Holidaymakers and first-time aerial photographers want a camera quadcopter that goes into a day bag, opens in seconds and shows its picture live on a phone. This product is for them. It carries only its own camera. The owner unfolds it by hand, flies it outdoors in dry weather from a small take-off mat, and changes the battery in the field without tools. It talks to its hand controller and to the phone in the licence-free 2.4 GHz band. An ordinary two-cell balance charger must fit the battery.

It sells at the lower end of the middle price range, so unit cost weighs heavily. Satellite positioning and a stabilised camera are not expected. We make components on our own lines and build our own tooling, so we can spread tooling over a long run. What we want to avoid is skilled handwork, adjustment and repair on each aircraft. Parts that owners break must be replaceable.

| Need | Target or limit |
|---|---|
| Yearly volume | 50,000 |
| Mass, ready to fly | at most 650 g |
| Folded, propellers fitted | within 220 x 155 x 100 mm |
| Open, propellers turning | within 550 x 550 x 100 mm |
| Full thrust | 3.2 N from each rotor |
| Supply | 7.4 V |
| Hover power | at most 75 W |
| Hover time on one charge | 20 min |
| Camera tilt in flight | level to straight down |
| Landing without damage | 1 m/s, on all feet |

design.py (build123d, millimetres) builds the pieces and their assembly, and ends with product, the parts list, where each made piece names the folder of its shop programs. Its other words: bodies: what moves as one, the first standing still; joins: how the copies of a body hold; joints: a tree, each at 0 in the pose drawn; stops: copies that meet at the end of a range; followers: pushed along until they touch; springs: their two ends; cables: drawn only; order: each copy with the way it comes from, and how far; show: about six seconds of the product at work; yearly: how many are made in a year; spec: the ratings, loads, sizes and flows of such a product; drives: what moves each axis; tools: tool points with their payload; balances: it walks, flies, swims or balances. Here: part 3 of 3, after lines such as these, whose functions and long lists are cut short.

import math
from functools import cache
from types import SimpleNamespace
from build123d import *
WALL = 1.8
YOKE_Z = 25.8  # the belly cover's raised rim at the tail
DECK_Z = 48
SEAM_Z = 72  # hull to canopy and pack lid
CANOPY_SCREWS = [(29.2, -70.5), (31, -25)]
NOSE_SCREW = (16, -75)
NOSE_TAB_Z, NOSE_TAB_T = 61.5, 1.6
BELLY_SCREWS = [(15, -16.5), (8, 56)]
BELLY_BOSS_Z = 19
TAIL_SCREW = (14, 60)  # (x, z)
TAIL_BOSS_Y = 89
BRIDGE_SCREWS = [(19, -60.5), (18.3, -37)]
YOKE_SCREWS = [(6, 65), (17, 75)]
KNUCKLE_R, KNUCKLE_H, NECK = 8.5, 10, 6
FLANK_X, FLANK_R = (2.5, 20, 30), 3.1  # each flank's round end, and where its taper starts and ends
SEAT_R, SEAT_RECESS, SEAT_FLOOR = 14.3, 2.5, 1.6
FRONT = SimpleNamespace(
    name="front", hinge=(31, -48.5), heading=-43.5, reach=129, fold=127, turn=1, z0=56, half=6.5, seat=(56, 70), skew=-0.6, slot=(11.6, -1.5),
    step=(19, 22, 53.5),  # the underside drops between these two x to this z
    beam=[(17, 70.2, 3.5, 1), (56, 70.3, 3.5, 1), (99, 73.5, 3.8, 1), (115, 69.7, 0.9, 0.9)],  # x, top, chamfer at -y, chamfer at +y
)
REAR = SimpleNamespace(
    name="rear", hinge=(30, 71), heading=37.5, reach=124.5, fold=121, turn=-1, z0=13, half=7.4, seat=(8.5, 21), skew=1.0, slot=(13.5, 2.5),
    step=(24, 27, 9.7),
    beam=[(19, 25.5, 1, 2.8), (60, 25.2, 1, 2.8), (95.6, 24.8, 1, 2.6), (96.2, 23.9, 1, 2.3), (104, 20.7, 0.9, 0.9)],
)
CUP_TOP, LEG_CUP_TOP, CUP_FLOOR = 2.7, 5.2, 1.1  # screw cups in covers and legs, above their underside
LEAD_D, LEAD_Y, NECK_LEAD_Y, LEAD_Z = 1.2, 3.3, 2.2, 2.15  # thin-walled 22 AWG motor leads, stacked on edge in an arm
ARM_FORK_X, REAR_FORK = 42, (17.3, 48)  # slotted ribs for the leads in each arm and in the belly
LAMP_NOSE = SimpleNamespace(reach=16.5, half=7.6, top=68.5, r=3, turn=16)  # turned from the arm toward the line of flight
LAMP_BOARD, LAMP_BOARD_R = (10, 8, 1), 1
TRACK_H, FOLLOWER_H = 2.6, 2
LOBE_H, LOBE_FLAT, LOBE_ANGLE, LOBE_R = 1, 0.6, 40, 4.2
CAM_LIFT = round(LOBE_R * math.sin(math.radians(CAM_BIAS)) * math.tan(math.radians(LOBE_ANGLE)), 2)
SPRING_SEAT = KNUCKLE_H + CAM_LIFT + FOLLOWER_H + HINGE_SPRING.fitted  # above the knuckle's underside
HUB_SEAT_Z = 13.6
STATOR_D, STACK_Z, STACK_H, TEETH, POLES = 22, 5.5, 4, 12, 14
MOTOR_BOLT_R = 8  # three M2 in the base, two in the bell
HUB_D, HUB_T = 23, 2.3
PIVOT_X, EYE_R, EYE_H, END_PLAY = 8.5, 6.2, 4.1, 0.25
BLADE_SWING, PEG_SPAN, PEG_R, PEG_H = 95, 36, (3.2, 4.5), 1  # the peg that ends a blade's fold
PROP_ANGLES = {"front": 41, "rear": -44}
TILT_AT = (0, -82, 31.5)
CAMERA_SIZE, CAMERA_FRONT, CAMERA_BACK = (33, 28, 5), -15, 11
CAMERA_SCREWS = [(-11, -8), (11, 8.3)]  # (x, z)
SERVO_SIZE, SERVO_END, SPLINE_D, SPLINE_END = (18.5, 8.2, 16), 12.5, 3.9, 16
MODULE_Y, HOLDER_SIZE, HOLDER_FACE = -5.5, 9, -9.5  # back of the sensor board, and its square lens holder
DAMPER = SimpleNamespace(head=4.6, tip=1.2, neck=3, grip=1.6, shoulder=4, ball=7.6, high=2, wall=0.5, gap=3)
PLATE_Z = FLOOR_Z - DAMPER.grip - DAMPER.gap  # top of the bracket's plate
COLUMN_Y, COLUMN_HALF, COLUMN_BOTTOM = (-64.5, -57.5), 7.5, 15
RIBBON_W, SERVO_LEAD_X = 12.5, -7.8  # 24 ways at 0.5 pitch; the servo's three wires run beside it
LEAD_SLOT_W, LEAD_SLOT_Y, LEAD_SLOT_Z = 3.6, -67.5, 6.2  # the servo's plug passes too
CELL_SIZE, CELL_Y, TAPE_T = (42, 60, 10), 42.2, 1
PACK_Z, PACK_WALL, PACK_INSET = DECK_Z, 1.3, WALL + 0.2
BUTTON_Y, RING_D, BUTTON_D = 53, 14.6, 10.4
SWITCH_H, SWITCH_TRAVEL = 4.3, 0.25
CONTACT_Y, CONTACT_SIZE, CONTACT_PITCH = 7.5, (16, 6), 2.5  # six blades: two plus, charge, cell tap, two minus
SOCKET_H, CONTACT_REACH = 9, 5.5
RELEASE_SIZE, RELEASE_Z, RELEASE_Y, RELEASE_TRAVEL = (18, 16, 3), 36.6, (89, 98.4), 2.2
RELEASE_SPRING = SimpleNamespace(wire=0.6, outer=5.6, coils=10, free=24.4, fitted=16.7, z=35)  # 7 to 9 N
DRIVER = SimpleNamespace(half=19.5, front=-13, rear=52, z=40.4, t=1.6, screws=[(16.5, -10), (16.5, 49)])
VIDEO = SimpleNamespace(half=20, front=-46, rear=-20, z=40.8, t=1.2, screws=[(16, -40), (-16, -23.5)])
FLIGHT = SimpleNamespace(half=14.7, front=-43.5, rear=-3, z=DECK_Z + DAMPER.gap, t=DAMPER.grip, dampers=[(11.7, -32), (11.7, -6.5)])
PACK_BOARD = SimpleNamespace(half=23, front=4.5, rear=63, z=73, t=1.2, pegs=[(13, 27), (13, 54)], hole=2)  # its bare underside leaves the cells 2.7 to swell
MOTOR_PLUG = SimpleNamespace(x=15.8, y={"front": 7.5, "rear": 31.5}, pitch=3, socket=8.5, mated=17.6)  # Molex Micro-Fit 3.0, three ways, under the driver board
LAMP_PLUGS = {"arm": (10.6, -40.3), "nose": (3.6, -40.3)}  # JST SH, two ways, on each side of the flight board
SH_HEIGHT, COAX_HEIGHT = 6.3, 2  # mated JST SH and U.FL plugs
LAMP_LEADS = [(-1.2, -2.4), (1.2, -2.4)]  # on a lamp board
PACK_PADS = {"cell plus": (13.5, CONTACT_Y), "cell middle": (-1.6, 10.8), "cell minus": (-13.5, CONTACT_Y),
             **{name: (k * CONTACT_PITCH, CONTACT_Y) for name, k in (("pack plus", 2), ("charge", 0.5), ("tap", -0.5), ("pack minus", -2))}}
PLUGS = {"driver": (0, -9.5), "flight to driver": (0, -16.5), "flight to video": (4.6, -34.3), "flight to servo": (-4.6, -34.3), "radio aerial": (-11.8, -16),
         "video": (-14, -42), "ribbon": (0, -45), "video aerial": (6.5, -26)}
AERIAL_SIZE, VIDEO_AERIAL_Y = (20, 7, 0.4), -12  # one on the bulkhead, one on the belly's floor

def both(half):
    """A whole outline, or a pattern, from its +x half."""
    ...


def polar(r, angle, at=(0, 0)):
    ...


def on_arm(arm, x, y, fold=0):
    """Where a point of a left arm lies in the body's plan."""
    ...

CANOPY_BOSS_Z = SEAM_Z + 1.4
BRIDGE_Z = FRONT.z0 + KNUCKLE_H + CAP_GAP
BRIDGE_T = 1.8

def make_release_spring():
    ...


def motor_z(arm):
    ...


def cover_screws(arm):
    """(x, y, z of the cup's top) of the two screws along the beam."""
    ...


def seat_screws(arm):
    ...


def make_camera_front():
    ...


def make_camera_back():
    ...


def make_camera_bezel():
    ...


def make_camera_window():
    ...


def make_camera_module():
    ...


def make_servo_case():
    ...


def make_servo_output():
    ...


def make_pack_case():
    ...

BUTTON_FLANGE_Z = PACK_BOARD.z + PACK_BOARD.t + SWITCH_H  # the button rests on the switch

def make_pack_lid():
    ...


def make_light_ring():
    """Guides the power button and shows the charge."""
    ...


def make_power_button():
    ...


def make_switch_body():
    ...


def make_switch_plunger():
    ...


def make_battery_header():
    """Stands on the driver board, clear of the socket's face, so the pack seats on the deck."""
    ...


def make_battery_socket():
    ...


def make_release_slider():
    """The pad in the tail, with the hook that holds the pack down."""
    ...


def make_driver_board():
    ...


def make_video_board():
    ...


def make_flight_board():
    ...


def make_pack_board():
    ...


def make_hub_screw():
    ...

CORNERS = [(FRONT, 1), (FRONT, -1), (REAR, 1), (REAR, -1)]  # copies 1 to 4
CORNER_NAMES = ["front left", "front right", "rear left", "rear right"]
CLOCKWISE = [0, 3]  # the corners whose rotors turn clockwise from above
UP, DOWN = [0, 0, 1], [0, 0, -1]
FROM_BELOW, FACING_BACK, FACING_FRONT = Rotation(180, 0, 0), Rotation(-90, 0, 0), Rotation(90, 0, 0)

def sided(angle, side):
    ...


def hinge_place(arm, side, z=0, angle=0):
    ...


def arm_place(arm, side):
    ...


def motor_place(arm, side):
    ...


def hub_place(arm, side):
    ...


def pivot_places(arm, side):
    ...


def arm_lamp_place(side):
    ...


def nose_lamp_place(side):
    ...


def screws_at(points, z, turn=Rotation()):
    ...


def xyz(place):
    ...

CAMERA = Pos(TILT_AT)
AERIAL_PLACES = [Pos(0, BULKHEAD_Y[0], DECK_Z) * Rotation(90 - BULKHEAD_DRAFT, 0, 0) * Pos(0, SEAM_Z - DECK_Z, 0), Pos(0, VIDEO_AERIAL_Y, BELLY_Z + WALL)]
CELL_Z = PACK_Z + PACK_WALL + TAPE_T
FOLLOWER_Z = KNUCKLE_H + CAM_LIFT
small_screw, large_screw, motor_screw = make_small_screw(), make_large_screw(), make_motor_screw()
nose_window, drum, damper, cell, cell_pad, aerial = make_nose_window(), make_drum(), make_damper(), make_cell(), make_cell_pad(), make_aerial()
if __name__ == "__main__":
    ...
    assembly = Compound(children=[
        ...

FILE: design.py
        CAMERA * make_camera_front(),  # Camera front-1
        CAMERA * make_camera_back(),  # Camera back-1
        CAMERA * Pos(0, CAMERA_FRONT + 1, 0) * FACING_FRONT * make_camera_bezel(),  # Camera bezel-1
        CAMERA * Pos(0, CAMERA_FRONT + 1, 0) * FACING_FRONT * make_camera_window(),  # Camera window-1
        CAMERA * make_camera_module(),  # Camera module-1
        CAMERA * make_servo_case(),  # Servo case-1
        CAMERA * make_servo_output(),  # Servo output-1
        Pos(0, 0, DRIVER.z) * make_driver_board(),  # Driver board-1
        Pos(0, CONTACT_Y, DRIVER.z + DRIVER.t) * make_battery_header(),  # Battery header-1
        Pos(0, 0, VIDEO.z) * make_video_board(),  # Video board-1
        Pos(0, 0, FLIGHT.z) * make_flight_board(),  # Flight board-1
        *[Pos(x, y, DECK_Z + DAMPER.gap / 2) * damper for x, y in both(FLIGHT.dampers)],  # Board damper
        *[place * aerial for place in AERIAL_PLACES],  # Aerial
        Location() * make_pack_case(),  # Pack case-1
        Location() * make_pack_lid(),  # Pack lid-1
        *[Pos(0, CELL_Y, z) * cell_pad for z in (CELL_Z - TAPE_T, CELL_Z + 2 * CELL_SIZE[2])],  # Cell pad
        *[Pos(0, CELL_Y, CELL_Z + k * CELL_SIZE[2]) * cell for k in range(2)],  # Cell
        Pos(0, CONTACT_Y, PACK_Z) * make_battery_socket(),  # Battery socket-1
        Pos(0, 0, PACK_BOARD.z) * make_pack_board(),  # Pack board-1
        Pos(0, BUTTON_Y, PACK_BOARD.z + PACK_BOARD.t) * make_switch_body(),  # Switch body-1
        Pos(0, BUTTON_Y, PACK_BOARD.z + PACK_BOARD.t) * make_switch_plunger(),  # Switch plunger-1
        Pos(0, BUTTON_Y) * make_light_ring(),  # Light ring-1
        Pos(0, BUTTON_Y) * make_power_button(),  # Power button-1
        Location() * make_release_slider(),  # Release slider-1
        Pos(0, RELEASE_Y[1] - WALL - RELEASE_SPRING.fitted, RELEASE_SPRING.z) * FACING_BACK * make_release_spring(),  # Release spring-1
        *[place * small_screw for place in screws_at(both(CANOPY_SCREWS), CANOPY_BOSS_Z - 1.2, FROM_BELOW)],  # Canopy screw
        *[place * small_screw for place in screws_at(both([NOSE_SCREW]), NOSE_TAB_Z + NOSE_TAB_T)],  # Nose screw
        *[Pos(x, TAIL_BOSS_Y + 1.2, z) * FACING_BACK * small_screw for x, z in both([TAIL_SCREW])],  # Tail screw
        *[place * large_screw for place in screws_at(both(BELLY_SCREWS), BELLY_BOSS_Z - WALL, FROM_BELOW)],  # Belly screw
        *[place * large_screw for place in screws_at(both(BRIDGE_SCREWS), BRIDGE_Z + BRIDGE_T)],  # Bridge screw
        *[place * large_screw for place in screws_at(both(YOKE_SCREWS), YOKE_Z + WALL)],  # Yoke screw
        *[arm_place(arm, side) * Pos(x, y, z - CUP_FLOOR) * FROM_BELOW * small_screw for arm, side in CORNERS for x, y, z in cover_screws(arm) + seat_screws(arm)],  # Arm screw
        *[motor_place(*corner) * Pos(*polar(MOTOR_BOLT_R, a), -SEAT_FLOOR) * FROM_BELOW * motor_screw for corner in CORNERS for a in (0, 120, 240)],  # Motor screw
        *[hub_place(*corner) * Pos(0, y, HUB_T - 1.5) * make_hub_screw() for corner in CORNERS for y in (MOTOR_BOLT_R, -MOTOR_BOLT_R)],  # Hub screw
        *[hub_place(*corner) * Pos(0, 0, 1.5) * FROM_BELOW * small_screw for corner in CORNERS],  # Hub cap screw
        *[CAMERA * Pos(x, 1.2, z) * FACING_BACK * small_screw for x, z in CAMERA_SCREWS],  # Camera screw
        *[place * small_screw for place in screws_at(both(DRIVER.screws), DRIVER.z, FROM_BELOW)],  # Driver board screw
        *[place * small_screw for place in screws_at(VIDEO.screws, VIDEO.z, FROM_BELOW)],  # Video board screw
    ])


# ---------------------------------------------------------------- Product

def copies(name, *numbers):
    return [f"{name}-{n}" for n in numbers]


def share(name, k, each):
    """The copies of a piece that belong to corner k."""
    return copies(name, *range(k * each + 1, (k + 1) * each + 1))


def made(name, material, finish, folder=None):
    return {name: {"folder": folder or name.lower().replace(" ", "_"), "material": material, "finish": finish}}

def put(names, way=None, travel=30, **more):
    return {"put": [names] if isinstance(names, str) else names, **({"from": way, "travel": travel} if way else {}), **more}


def tapped(points, z0, z1):
    return [{"male": False, "d": 2, "pitch": 0.4, "from": [x, y, z0], "to": [x, y, z1]} for x, y in points]


GREY, DARK, BLACK = "#505153 plastic", "#3a3b3d plastic", "black plastic"
MOTOR = "brushless outrunner motor 2204, 1500 KV, 7.4 V 8 A, shaft 3"
SERVO = "sub-micro servo 5 V, plastic gears, 0.04 N m"
SWITCH = "tactile switch 6 x 6 x 4.3, surface mount, 1.6 N"
ARMS = ["Front arm left-1", "Front arm right-1", "Rear arm left-1", "Rear arm right-1"]
COVERS = copies("Front arm cover", 1, 2) + copies("Rear arm cover", 1, 2)
LENSES, LAMPS = ["Red lens-1", "Blue lens-1"], ["Red lamp board-1", "Blue lamp board-1"]
BLADES = [copies("Clockwise blade", 1, 2), copies("Anticlockwise blade", 1, 2), copies("Anticlockwise blade", 3, 4), copies("Clockwise blade", 3, 4)]

pieces = {}
for name in ("Hull", "Canopy", "Belly cover", "Nose cap", "Tail cap", "Hinge yoke", "Front arm left", "Front arm right", "Rear arm left", "Rear arm right",
             "Front arm cover", "Rear arm cover", "Leg", "Pack lid", "Pack case", "Power button"):
    pieces |= made(name, "ABS", GREY)
for name in ("Camera bracket", "Drum", "Camera front", "Camera back"):
    pieces |= made(name, "ABS", DARK)
for name in ("Hinge bridge", "Propeller hub", "Hub cap", "Clockwise blade", "Anticlockwise blade"):
    pieces |= made(name, "PA6-GF30", GREY)
for name in ("Driver board", "Flight board", "Video board", "Pack board", "Nose lamp board", "Red lamp board", "Blue lamp board"):
    pieces |= made(name, "FR4", "green")
for name in ("Canopy", "Nose", "Tail", "Arm", "Hub cap", "Camera", "Driver board", "Video board"):
    pieces[f"{name} screw"] = {"bought": "TAPPING 1.7x5"}
for name in ("Belly", "Bridge", "Yoke"):
    pieces[f"{name} screw"] = {"bought": "TAPPING 2.2x6.5"}
pieces |= {
    **made("Nose window", "PC", "#15171a plastic"), **made("Light ring", "PC", "white plastic"),
    **made("Red lens", "PC", "#f0402c plastic", "lamp_lens"), **made("Blue lens", "PC", "#2f6bff plastic", "lamp_lens"),
    **made("Camera bezel", "ABS", "#c4c6c9 plastic"), **made("Camera window", "acrylic", "#1c1e21 plastic"),
    **made("Track cam", "acetal (POM)", "white plastic"), **made("Follower cam", "acetal (POM)", "white plastic"), **made("Hinge shim", "PET", BLACK),
    **made("Release slider", "acetal (POM)", GREY),
    **made("Hinge spring", "spring steel", "steel"), **made("Release spring", "stainless steel 304", "steel"), **made("Blade pin", "stainless steel 304", "steel"),
    **made("Camera damper", "silicone", "black rubber", "damper"), **made("Board damper", "silicone", "black rubber", "damper"),
    **made("Cell pad", "foam", "black foam"),
    "Hinge pin": {"bought": "ISO2338 3x22"}, "Motor screw": {"bought": "ISO7045 M2x4"}, "Hub screw": {"bought": "ISO7045 M2x3"},
    "Stiffener": {"bought": "pultruded carbon fibre strip 1 x 6 x 85", "material": "carbon fibre", "finish": BLACK, "grams": 0.8},
    "Motor base": {"bought": MOTOR, "material": "aluminium", "finish": "black anodised", "grams": 1.6,
                   "threads": tapped([polar(MOTOR_BOLT_R, a) for a in (0, 120, 240)], 0, 2.8)},
    "Motor stator": {"bought": MOTOR, "material": "silicon steel", "finish": "steel", "grams": 5},
    "Motor winding": {"bought": MOTOR, "material": "copper", "finish": "copper", "grams": 6.6},
    "Motor bearing": {"bought": MOTOR, "material": "bearing steel", "finish": "steel", "grams": 0.4},
    "Motor bell": {"bought": MOTOR, "material": "aluminium and steel", "finish": "aluminium", "grams": 10.5,
                   "threads": tapped([(0, MOTOR_BOLT_R), (0, -MOTOR_BOLT_R)], HUB_SEAT_Z, 11.3)},
    "Motor magnets": {"bought": MOTOR, "material": "neodymium alloy", "finish": "nickel", "grams": 3.5},
    "Camera module": {"bought": "camera module 2 MP, 3.3 V, with lens and 24-way ribbon",
                      "material": "glass and plastic", "finish": "#7f98a8 plastic", "grams": 2.5},
    "Servo case": {"bought": SERVO, "material": "ABS", "finish": "#2050a0 plastic", "grams": 3.2},
    "Servo output": {"bought": SERVO, "material": "acetal", "finish": "white plastic", "grams": 0.1},
    "Cell": {"bought": "lithium polymer pouch cell 104260, 3.7 V, 2000 mAh, 20 C", "material": "lithium polymer", "finish": "aluminium", "grams": 53},
    "Battery header": {"bought": "blade battery connector, 6 blades, 2.5 pitch, 15 A a blade, male", "material": "PA6 and brass", "finish": BLACK, "grams": 1.8},
    "Battery socket": {"bought": "blade battery connector, 6 blades, 2.5 pitch, 15 A a blade, female", "material": "PA6 and brass", "finish": BLACK, "grams": 2},
    "Aerial": {"bought": "adhesive foil antenna 2.4 GHz, 20 x 7, with coaxial lead and U.FL plug", "material": "copper on polyimide", "finish": BLACK, "grams": 0.15},
    "Switch body": {"bought": SWITCH, "material": "PA6", "finish": BLACK, "grams": 0.25},
    "Switch plunger": {"bought": SWITCH, "material": "acetal", "finish": "grey plastic", "grams": 0.03},
}

bodies = {
    "frame": [],
    "camera": ["Camera front-1", "Camera back-1", "Camera bezel-1", "Camera window-1", "Camera module-1", "Servo case-1", *copies("Camera screw", 1, 2)],
    "pack": ["Pack case-1", "Pack lid-1", "Cell pad-1", "Cell pad-2", "Cell-1", "Cell-2", "Battery socket-1", "Pack board-1",
             "Switch body-1", "Light ring-1"],
    "button": ["Power button-1", "Switch plunger-1"],
    "release": ["Release slider-1"],
}
joins = [
    *([f"Nose window-{n}", "Nose cap-1", "glue"] for n in (1, 2)), *([f"Nose lamp board-{n}", "Nose cap-1", "glue"] for n in (1, 2)),
    *([f"Drum-{n}", "Camera bracket-1", "glue"] for n in (1, 2)),
    ["Servo output-1", "Drum-1", "press"],
    *([name, "Camera front-1", "glue"] for name in ("Camera bezel-1", "Camera window-1", "Camera module-1")),
    *([f"Camera damper-{n}", other, "snap"] for n in (1, 2, 3, 4) for other in ("Hull-1", "Camera bracket-1")),
    *([f"Board damper-{n}", other, "snap"] for n in (1, 2, 3, 4) for other in ("Hull-1", "Flight board-1")),
    ["Battery header-1", "Driver board-1", "solder"], ["Switch body-1", "Pack board-1", "solder"],
    # Cells, pads and aerials are stuck with double-sided tape
    ["Cell pad-1", "Pack case-1", "glue"], ["Cell-1", "Cell pad-1", "glue"], ["Cell-2", "Cell-1", "glue"],
    ["Cell pad-2", "Cell-2", "glue"], ["Battery socket-1", "Pack case-1", "glue"],
    ["Aerial-1", "Hull-1", "glue"], ["Aerial-2", "Belly cover-1", "glue"], ["Light ring-1", "Pack lid-1", "glue"],
    ["Pack lid-1", "Pack case-1", "weld"],  # ultrasonic; the ridge that melts is left out
]
joints = [
    {"name": "camera tilt", "type": "hinge", "on": "frame", "moves": "camera", "at": list(TILT_AT), "axis": [1, 0, 0], "range": [0, 90]},
    {"name": "release", "type": "slide", "on": "frame", "moves": "release", "at": [0, RELEASE_Y[0], RELEASE_Z], "axis": [0, -1, 0], "range": [0, RELEASE_TRAVEL]},
    {"name": "pack", "type": "slide", "on": "frame", "moves": "pack", "at": [0, CELL_Y, PACK_Z], "axis": UP,
     "range": [0, 45], "comes_out": True, "after": {"release": RELEASE_TRAVEL},
     "holds_by": ["Release slider-1", "Pack case-1"]},
    {"name": "power button", "type": "slide", "on": "pack", "moves": "button", "at": [0, BUTTON_Y, BUTTON_FLANGE_Z], "axis": DOWN,
     "range": [0, SWITCH_TRAVEL], "holds_by": ["Switch body-1", "Switch plunger-1"]},
]
stops = [{"joint": "release", "at": 0, "between": ["Release slider-1", "Tail cap-1"]},
         {"joint": "release", "at": RELEASE_TRAVEL, "between": ["Release slider-1", "Hull-1"]},
         {"joint": "pack", "at": 0, "between": ["Pack case-1", "Hull-1"]}]
springs = [{"copy": "Release spring-1", "from": ["frame", [0, RELEASE_Y[1] - WALL - RELEASE_SPRING.fitted, RELEASE_SPRING.z]],
            "to": ["release", [0, RELEASE_Y[1] - WALL, RELEASE_SPRING.z]]}]
drives = [{"joint": "camera tilt", "by": ["Servo case-1", "Servo output-1"], "rated": 0.02, "peak": 0.04, "speed": 60}]
followers, arm_groups, propeller_steps, spun = [], [], [], {}

# For folding, the blades lie side by side along the arm, turned a little away from the body.
parked = [{f"{corner} rotor": side * (arm.heading + arm.turn * 99 - PROP_ANGLES[arm.name]), f"{corner} blade A": arm.turn * 90, f"{corner} blade B": -arm.turn * 90}
          for corner, (arm, side) in zip(CORNER_NAMES, CORNERS)]

for k, (corner, (arm, side)) in enumerate(zip(CORNER_NAMES, CORNERS)):
    n, lug = k + 1, "Hull-1" if arm is FRONT else "Belly cover-1"
    outward = [*polar(1, sided(arm.heading - LAMP_NOSE.turn, side)), 0]
    stator_parts = [f"Motor base-{n}", f"Motor stator-{n}", f"Motor winding-{n}", *share("Motor bearing", k, 2)]
    rotor_parts = [f"Motor bell-{n}", f"Motor magnets-{n}"]
    lamp_parts = [LENSES[k], LAMPS[k], f"Leg-{n}"] if arm is FRONT else []
    bodies[f"{corner} arm"] = [ARMS[k], COVERS[k], f"Stiffener-{n}", f"Track cam-{n}", f"Hinge pin-{n}", *lamp_parts,
                               *stator_parts, *share("Motor screw", k, 3), *share("Arm screw", k, 4)]
    bodies[f"{corner} follower"] = [f"Follower cam-{n}"]
    bodies[f"{corner} rotor"] = [*rotor_parts, f"Propeller hub-{n}", f"Hub cap-{n}", f"Hub cap screw-{n}", *share("Blade pin", k, 2), *share("Hub screw", k, 2)]
    joins += [[f"Stiffener-{n}", ARMS[k], "glue"], [f"Hinge pin-{n}", ARMS[k], "press"], *([pin, f"Propeller hub-{n}", "press"] for pin in share("Blade pin", k, 2))]
    joins += [[LENSES[k], ARMS[k], "glue"]] if arm is FRONT else []

    spun[f"{corner} rotor"] = -1080 if k in CLOCKWISE else 1080
    joints.append({"name": f"{corner} rotor", "type": "hinge", "on": f"{corner} arm", "moves": f"{corner} rotor", "at": xyz(motor_place(arm, side)), "axis": UP})
    drives.append({"joint": f"{corner} rotor", "by": [f"Motor stator-{n}", f"Motor bell-{n}"], "rated": 0.02, "peak": 0.045, "speed": 48000})
    for letter, blade, place in zip("AB", BLADES[k], pivot_places(arm, side)):
        name = f"{corner} blade {letter}"
        bodies[name] = [blade]
        joints.append({"name": name, "type": "hinge", "on": f"{corner} rotor", "moves": name,
                       "at": xyz(place * Pos(0, 0, HUB_T + EYE_H / 2)), "axis": UP, "range": [-BLADE_SWING, BLADE_SWING],
                       "holds_by": "load"})  # the blade swings freely, and the spin flings it straight
        stops += [{"joint": name, "at": end, "between": [blade, f"Propeller hub-{n}"]} for end in (-BLADE_SWING, BLADE_SWING)]

    rear_first = parked[k + 2] | {f"{CORNER_NAMES[k + 2]} fold": REAR.fold} if arm is FRONT else {}  # the leg swings in behind the folded rear arm
    joints.insert(0, {"name": f"{corner} fold", "type": "hinge", "on": "frame", "moves": f"{corner} arm",
                      "at": xyz(hinge_place(arm, side, arm.z0 + KNUCKLE_H / 2)), "axis": [0, 0, side * arm.turn],
                      "range": [0, arm.fold], "after": parked[k] | rear_first, "holds_by": [f"Follower cam-{n}", f"Track cam-{n}"],
                      "lifted": True})  # legs and feet swing with the arms, so it is folded in the hand
    stops += [{"joint": f"{corner} fold", "at": end, "between": [ARMS[k], lug]} for end in (0, arm.fold)]
    joints.append({"name": f"{corner} follower", "type": "slide", "on": "frame", "moves": f"{corner} follower",
                   "at": xyz(hinge_place(arm, side, arm.z0 + FOLLOWER_Z)), "axis": UP, "range": [-CAM_LIFT, LOBE_H - CAM_LIFT]})
    followers.append({"joint": f"{corner} follower", "between": [f"Follower cam-{n}", f"Track cam-{n}"], "toward": -1})
    springs.append({"copy": f"Hinge spring-{n}", "from": ["frame", xyz(hinge_place(arm, side, arm.z0 + SPRING_SEAT))],
                    "to": [f"{corner} follower", xyz(hinge_place(arm, side, arm.z0 + FOLLOWER_Z + FOLLOWER_H))]})

    arm_groups.append({"group": f"{corner} arm", "steps": [
        put(ARMS[k]), put(f"Stiffener-{n}", DOWN), put(stator_parts + rotor_parts, UP), put(share("Motor screw", k, 3), DOWN),
        *([put(LENSES[k], outward, 10), put(LAMPS[k], DOWN), put(f"Leg-{n}", DOWN)] if arm is FRONT else []),
        put(COVERS[k], DOWN), put(share("Arm screw", k, 4), DOWN), put(f"Track cam-{n}", UP)]})
    propeller_steps += [
        {"group": f"{corner} propeller", "steps": [put(f"Propeller hub-{n}"), put(share("Blade pin", k, 2), DOWN),
                                                   put(BLADES[k], UP), put(f"Hub cap-{n}", UP), put(f"Hub cap screw-{n}", DOWN)]},
        put(f"@{corner} propeller", UP), put(share("Hub screw", k, 2), UP)]


def hinge_steps(*numbers):
    return [put(copies(name, *numbers), UP, 40) for name in ("Hinge pin", "Follower cam", "Hinge spring")]


# Every lead is plugged in while its socket lies open: those on the flight board before the canopy, those under the deck as the belly comes on.
order = [
    put("Hull-1"),
    put(copies("Board damper", 1, 2, 3, 4), UP, 45), put("Flight board-1", UP, 45), put("Aerial-1", [0, -1, 0], 15), put(copies("Camera damper", 1, 2, 3, 4), DOWN),
    {"group": "nose", "steps": [put("Nose cap-1"), put(copies("Nose window", 1, 2), [0, -1, 0]), put(copies("Nose lamp board", 1, 2), [0, 1, 0])]},
    put("@nose", [0, -1, 0]), put(copies("Nose screw", 1, 2), UP),
    {"group": "driver", "steps": [put("Driver board-1"), put("Battery header-1", UP)]},
    put("@driver", DOWN, 45), put(copies("Driver board screw", 1, 2, 3, 4), DOWN),
    *arm_groups[:2], put(copies("Hinge shim", 1, 2), UP), put("@front left arm", [1, 0.2, 0]), put("@front right arm", [-1, 0.2, 0]),
    put("Video board-1", DOWN), put(copies("Video board screw", 1, 2), DOWN),  # after the front motors' plugs have gone down the well ahead of the deck
    put("Camera bracket-1", DOWN, 50),
    {"group": "camera", "steps": [put("Camera front-1"), put("Camera module-1", [0, 1, 0]),
                                  put(["Servo case-1", "Servo output-1"], [0, 1, 0]), put("Camera back-1", [0, 1, 0]),
                                  put(copies("Camera screw", 1, 2), [0, 1, 0]), put("Camera bezel-1", [0, -1, 0]), put("Camera window-1", [0, -1, 0])]},
    put("@camera", [0, -1, 0], 40), put("Drum-1", [1, 0, 0]), put("Drum-2", [-1, 0, 0]),
    *hinge_steps(1, 2), put("Hinge bridge-1", UP), put(copies("Bridge screw", 1, 2, 3, 4), UP),
    {"group": "belly", "steps": [put("Belly cover-1"), put("Aerial-2", UP), put(copies("Hinge shim", 3, 4), UP),
                                 *arm_groups[2:], put("@rear left arm", UP), put("@rear right arm", UP),
                                 *hinge_steps(3, 4), put("Hinge yoke-1", UP), put(copies("Yoke screw", 1, 2, 3, 4), UP)]},
    put("@belly", DOWN, 40), put(copies("Belly screw", 1, 2, 3, 4), DOWN),
    put("Release spring-1", [0, 1, 0]), put("Release slider-1", [0, 1, 0]), put("Tail cap-1", [0, 1, 0]), put(copies("Tail screw", 1, 2), [0, 1, 0]),
    put("Canopy-1", UP), put(copies("Canopy screw", 1, 2, 3, 4), DOWN, 60),
    *propeller_steps,
    {"group": "pack", "steps": [
        put("Pack case-1"), put("Battery socket-1", UP, 45), put("Cell pad-1", UP, 45), put("Cell-1", UP, 45), put("Cell-2", UP, 45), put("Cell pad-2", UP),
        {"group": "pack board", "steps": [put("Pack board-1"), put(["Switch body-1", "Switch plunger-1"], UP)]}, put("@pack board", UP),
        {"group": "pack top", "steps": [put("Pack lid-1"), put("Light ring-1", DOWN), put("Power button-1", DOWN)]},
        put("@pack top", UP)]},
    put("@pack", UP, 45, aside={"Release slider-1": [0, -RELEASE_TRAVEL, 0]}),
]


def lead(d, colour, *corners):
    """A cable along straight runs between (body, point) corners, each rounded to four diameters or as far as its runs allow."""
    points = [Vector(p) for _, p in corners]
    runs = [b - a for a, b in zip(points, points[1:])]
    through = [[corners[0][0], xyz(points[0]), xyz(runs[0].normalized())]]
    for k, (into, out) in enumerate(zip(runs, runs[1:]), 1):
        room = min(into.length * (0.95 if k == 1 else 0.48), out.length * (0.95 if k == len(runs) - 1 else 0.48))
        reach = min(max(max(4 * d, 2.5) * math.tan(math.radians(into.get_angle(out)) / 2), 1.5), room)
        through += [[corners[k][0], xyz(points[k] + run.normalized() * way * reach), xyz(run.normalized())] for way, run in ((-1, into), (1, out))]
    return {"d": d, "finish": f"{colour} rubber", "through": [*through, [corners[-1][0], xyz(points[-1]), xyz(runs[-1].normalized())]]}


def hinged(d, colour, in_arm, in_body):
    """A lead that hangs free between its last point in an arm and its first in the body."""
    first, second = lead(d, colour, *in_arm), lead(d, colour, *in_body)
    return first | {"through": first["through"] + second["through"]}


def run_on(body, *points, side=1):
    return [(body, (side * x, y, z)) for x, y, z in points]


def run_in_arm(k, *points):
    arm, side = CORNERS[k]
    return run_on(f"{CORNER_NAMES[k]} arm", *((*on_arm(arm, x, arm.turn * y), z) for x, y, z in points), side=side)


def cores(colours, *points):
    """The wires of a lead between two JST SH plugs, side by side at their pitch of 1 mm."""
    return [lead(0.7, colour, *run_on("frame", *((x + k - (len(colours) - 1) / 2, y, z) for x, y, z in points))) for k, colour in enumerate(colours)]


def lamp_lead_ends(place):
    return [xyz(place * Pos(u, v, 0)) for u, v in LAMP_LEADS]


# Supply rails
#   Battery, 7.4 V (two cells), 10 A in hover, 28 A at most: cells - 16 AWG leads - pack board (30 A fuse, shunt, thermistor, on/off switch) - blade contacts - driver board.
#     The pack's controller opens the switch above 35 A, and for an empty or hot cell only once the motors stand. The flight board reads both cells through the tap blade.
#   Charge, 1.3 A, with the pack out and switched on: balance charger - charge blade and cell tap, each with a resettable fuse - charge switch - cells.
#   5 V, 1 A: step-down converter on the flight board, fed through a 1.1 A resettable fuse and the driver lead; for the servo, the lamps and the video board.
#   3.3 V, 0.3 A: regulator on the flight board; for controller, inertial sensor, barometer and radio. The video board has its own, 0.6 A, and so has the driver board, 0.03 A.
# Loads
#   Each motor, held to 7 A by its own shunt and controller: a three-phase bridge on the driver board, three 22 AWG leads through its arm, a latched Micro-Fit plug.
#     It has no brake or encoder; the idle phase gives its position.
#   Tilt servo, 0.3 A: flight board, three leads. Camera module: video board, 24-way ribbon. Four lamps, 20 mA each: flight board, two leads and a plug each.
#   Stopping: the power button opens the pack's switch, which cuts all drives; signal loss and low voltage land the aircraft.
# A lead's way through a hinge is longest with the arm open, as drawn; folding slackens it by about 9 mm.
cables = []
FLIGHT_PLUG_Z, MOTOR_PLUG_Z = FLIGHT.z + FLIGHT.t + SH_HEIGHT, DRIVER.z - MOTOR_PLUG.mated
WELL_Y = VIDEO.front - 1.3  # the front motors' leads drop between the video board and the hull's wall


def through_neck(z, shift=0):
    return [(FLANK_X[2], LEAD_Y + shift, z), (FLANK_X[1], NECK_LEAD_Y + shift, z), (4.1, NECK_LEAD_Y + shift, z), (2.9, NECK_LEAD_Y + 1.1 + shift, z)]


for k, (arm, side) in enumerate(CORNERS):
    for phase, colour in enumerate(("black", "red", "white")):
        low, z, y = arm.seat[0] + 3.6 + LEAD_D * phase, arm.z0 + LEAD_Z + LEAD_D * phase, 1.3 * (phase - 1)
        way = run_in_arm(k, (arm.reach - 8.6, y, motor_z(arm) + STACK_Z - 1.4), (arm.reach - 8.6, y, low),
                         (arm.reach - 27, LEAD_Y, low), (ARM_FORK_X + 6, LEAD_Y, z), *through_neck(z))
        pin = (MOTOR_PLUG.x, MOTOR_PLUG.y[arm.name] + MOTOR_PLUG.pitch * arm.turn * (phase - 1))  # the order of the phases sets which way it turns
        if arm is FRONT:
            drop, lane, level = 15 - 1.3 * phase, 10.2 - 1.3 * phase, MOTOR_PLUG_Z - 5
            on = [(20.2, -45.6, z), (drop, -46.2, z), (drop, WELL_Y, 52), (drop, WELL_Y, 29), (lane, -26, level), (lane, pin[1] - 8, level), (*pin, level)]
        else:  # a loop on the floor lets the plug go in while the belly still lies beside the hull
            x, y = REAR_FORK
            on = [(19.5, 67.8, z), (13.5, 67.8, z), (13.5, 60, z), (x, y + 5, z), (x, y - 6, z), (6, 30, z), (6, 17, z), (pin[0], 17, z), (*pin, z)]
        cables.append(hinged(LEAD_D, colour, way, run_on("frame", *on, (*pin, DRIVER.z - MOTOR_PLUG.socket), side=side)))
for k, side in enumerate((1, -1)):
    for pole, colour in enumerate(("red", "black")):
        (u, v), z, across = LAMP_LEADS[pole], FRONT.z0 + LEAD_Z + 2.5 * LEAD_D + 0.4, side * (0.5 - pole)
        end = motor_z(FRONT) - SEAT_FLOOR - LAMP_BOARD[1] / 2 + v
        way = run_on(f"{CORNER_NAMES[k]} arm", *(xyz(arm_lamp_place(side) * Pos(u, v, -run)) for run in (0, 5)))
        way += run_in_arm(k, (FRONT.reach - 7, 2.7, end + 3 + 0.8 * pole), (FRONT.reach - 27, LEAD_Y, z + 1.8 + 0.8 * pole),
                          *((ARM_FORK_X + dx, LEAD_Y, z + 0.75 * pole) for dx in (6, -5)), *through_neck(z, 0.1 + 0.7 * across))
        (x, y), top = LAMP_PLUGS["arm"], FLIGHT_PLUG_Z + 4
        on = [(20.2, -45.3 + 0.75 * across, z), (x + across + 2, -45.3 + 0.75 * across, z + 1), (x + across, y, top + 1), (x + across, y, FLIGHT_PLUG_Z)]
        cables.append(hinged(0.7, colour, way, run_on("frame", *on, side=side)))
        (u, v, w), (x, y) = lamp_lead_ends(nose_lamp_place(side))[pole], LAMP_PLUGS["nose"]
        way = run_on("frame", (u, v, w), (u, v + 6, w)) + run_on("frame", (12, -78 + pole, w + 1 - 1.5 * pole), (x + across, -62, BRIDGE_Z - 1.5),
                                                                 (x + across, y, BRIDGE_Z - 1.5), (x + across, y, FLIGHT_PLUG_Z), side=side)
        cables.append(lead(0.7, colour, *way))

_, TILT_Y, TILT_Z = TILT_AT


def tilt_loop(x):
    """The slack for the camera's tilt hangs between its back and the bracket's column."""
    near, far, low = TILT_Y + CAMERA_BACK + 1.3, COLUMN_Y[0] - 0.9, TILT_Z - 3
    return run_on("camera", (x, near, TILT_Z + LEAD_SLOT_Z), (x, near, low)) + run_on("frame", (x, far, low), (x, far, TILT_Z + 11), (x, LEAD_SLOT_Y, PLATE_Z - 4))


def plug_end(name, z, dx=0):
    return PLUGS[name][0] + dx, PLUGS[name][1], z


cables += [
    *cores(("black", "black", *["white"] * 4, "blue", "red", "red"), plug_end("driver", DRIVER.z - SH_HEIGHT), plug_end("driver", 29),
           plug_end("flight to driver", 29), plug_end("flight to driver", FLIGHT.z - SH_HEIGHT)),
    *cores(("white", "white", "black", "red"), plug_end("flight to video", FLIGHT_PLUG_Z), plug_end("flight to video", 63.4),  # pin 1, red, is at +x on both boards
           (0, -38.5, 63.4), (0, -44, 63.4), (-11.5, -50.5, 63.4), (-9.5, -50.5, 44), (-9.5, -48.3, 31.5), plug_end("video", 31.5, 1.2), plug_end("video", VIDEO.z - SH_HEIGHT)),
    lead(0.3, "orange", *run_on("camera", (0, TILT_Y + MODULE_Y, TILT_Z + LEAD_SLOT_Z)), *tilt_loop(0),  # the ribbon, RIBBON_W wide
         *run_on("frame", (0, LEAD_SLOT_Y, 58), (0, -52, 58), (0, -50, VIDEO.z - 0.6), plug_end("ribbon", VIDEO.z - 0.6))),
    *(lead(0.7, colour, *run_on("camera", (SERVO_END - SERVO_SIZE[0], TILT_Y - k, TILT_Z + 2.5), (x, TILT_Y - k, TILT_Z + 2.5), (x, TILT_Y + 3, TILT_Z + LEAD_SLOT_Z)),
           *tilt_loop(x), *run_on("frame", (x, LEAD_SLOT_Y, 61.5), (x, -44, 61.5), plug_end("flight to servo", 61.5, k), plug_end("flight to servo", FLIGHT_PLUG_Z, k)))
      for k, colour in ((-1, "brown"), (0, "red"), (1, "orange")) for x in [SERVO_LEAD_X + 0.8 * k]),
    lead(0.8, "grey", *run_on("frame", plug_end("radio aerial", FLIGHT.z + FLIGHT.t + COAX_HEIGHT), plug_end("radio aerial", 58), (-6, -11, 64),
                              (-6, -9, SEAM_Z), xyz(AERIAL_PLACES[0] * Pos(-6, 0, AERIAL_SIZE[2])))),
    lead(0.8, "grey", *run_on("frame", plug_end("video aerial", VIDEO.z - 2.4), plug_end("video aerial", 32), (-4, -36, 24), (-4, -22, 17),  # slack, as for the rear motors
                              (3, VIDEO_AERIAL_Y, 17), xyz(AERIAL_PLACES[1] * Pos(3, 0, AERIAL_SIZE[2])))),
    *(lead(d, colour, *run_on("pack", (*PACK_PADS[pad], PACK_Z + SOCKET_H), (*PACK_PADS[pad], PACK_BOARD.z)))
      for pad, d, colour in (("pack plus", 2, "red"), ("charge", 1, "orange"), ("tap", 0.7, "blue"), ("pack minus", 2, "black"))),
    *(lead(2, colour, *run_on("pack", (PACK_PADS[pad][0], CELL_Y - CELL_SIZE[1] / 2, z), (*PACK_PADS[pad], z), (*PACK_PADS[pad], PACK_BOARD.z)))
      for pad, colour, z in (("cell plus", "red", CELL_Z + 15), ("cell minus", "black", CELL_Z + 5))),
    lead(0.3, "grey", *run_on("pack", *((11, CELL_Y - CELL_SIZE[1] / 2 - out, CELL_Z + z)
                                        for out, z in ((0, 5), (1.6, 5), (1.6, 12), (0, 12))))),  # the tab that joins the cells
    lead(0.7, "blue", *run_on("pack", (PACK_PADS["cell middle"][0], CELL_Y - CELL_SIZE[1] / 2, CELL_Z + 12),
                              (*PACK_PADS["cell middle"], CELL_Z + 12), (*PACK_PADS["cell middle"], PACK_BOARD.z))),
]

folded_blades = {name: value + spun.get(name, 0) for corner in parked for name, value in corner.items()}
product = {
    "name": "Folding camera quadcopter",
    "yearly": 50000,
    "pieces": pieces,
    "bodies": bodies,
    "joins": joins,
    "joints": joints,
    "stops": stops,
    "followers": followers,
    "springs": springs,
    "drives": drives,
    "tools": [{"on": "Camera front-1", "at": [0, TILT_Y + CAMERA_FRONT, TILT_Z], "payload_kg": 0}],  # it carries only its own camera
    "balances": True,  # it flies
    "cables": cables,
    "order": order,
    "show": [
        {"light": True, "seconds": 0.3},
        {"move": {**{name: angle * 2 / 3 for name, angle in spun.items()}, "camera tilt": 90}, "seconds": 2, "steady": True},
        {"move": {**{name: folded_blades[name] for name in spun}, "camera tilt": 0}, "seconds": 1.2},
        {"move": folded_blades, "seconds": 0.8},
        {"move": {"rear left fold": REAR.fold, "rear right fold": REAR.fold}, "seconds": 1.2},
        {"move": {"front left fold": FRONT.fold, "front right fold": FRONT.fold}, "seconds": 1.2},
    ],
    "spec": {"grams": 650, "volts": 7.4, "watts": 75, "size": [420, 420, 100],
             "loads": [{"on": f"Motor base-{n}", "newtons": 3.2, "way": UP} for n in (1, 2, 3, 4)]},  # full thrust of a rotor
}
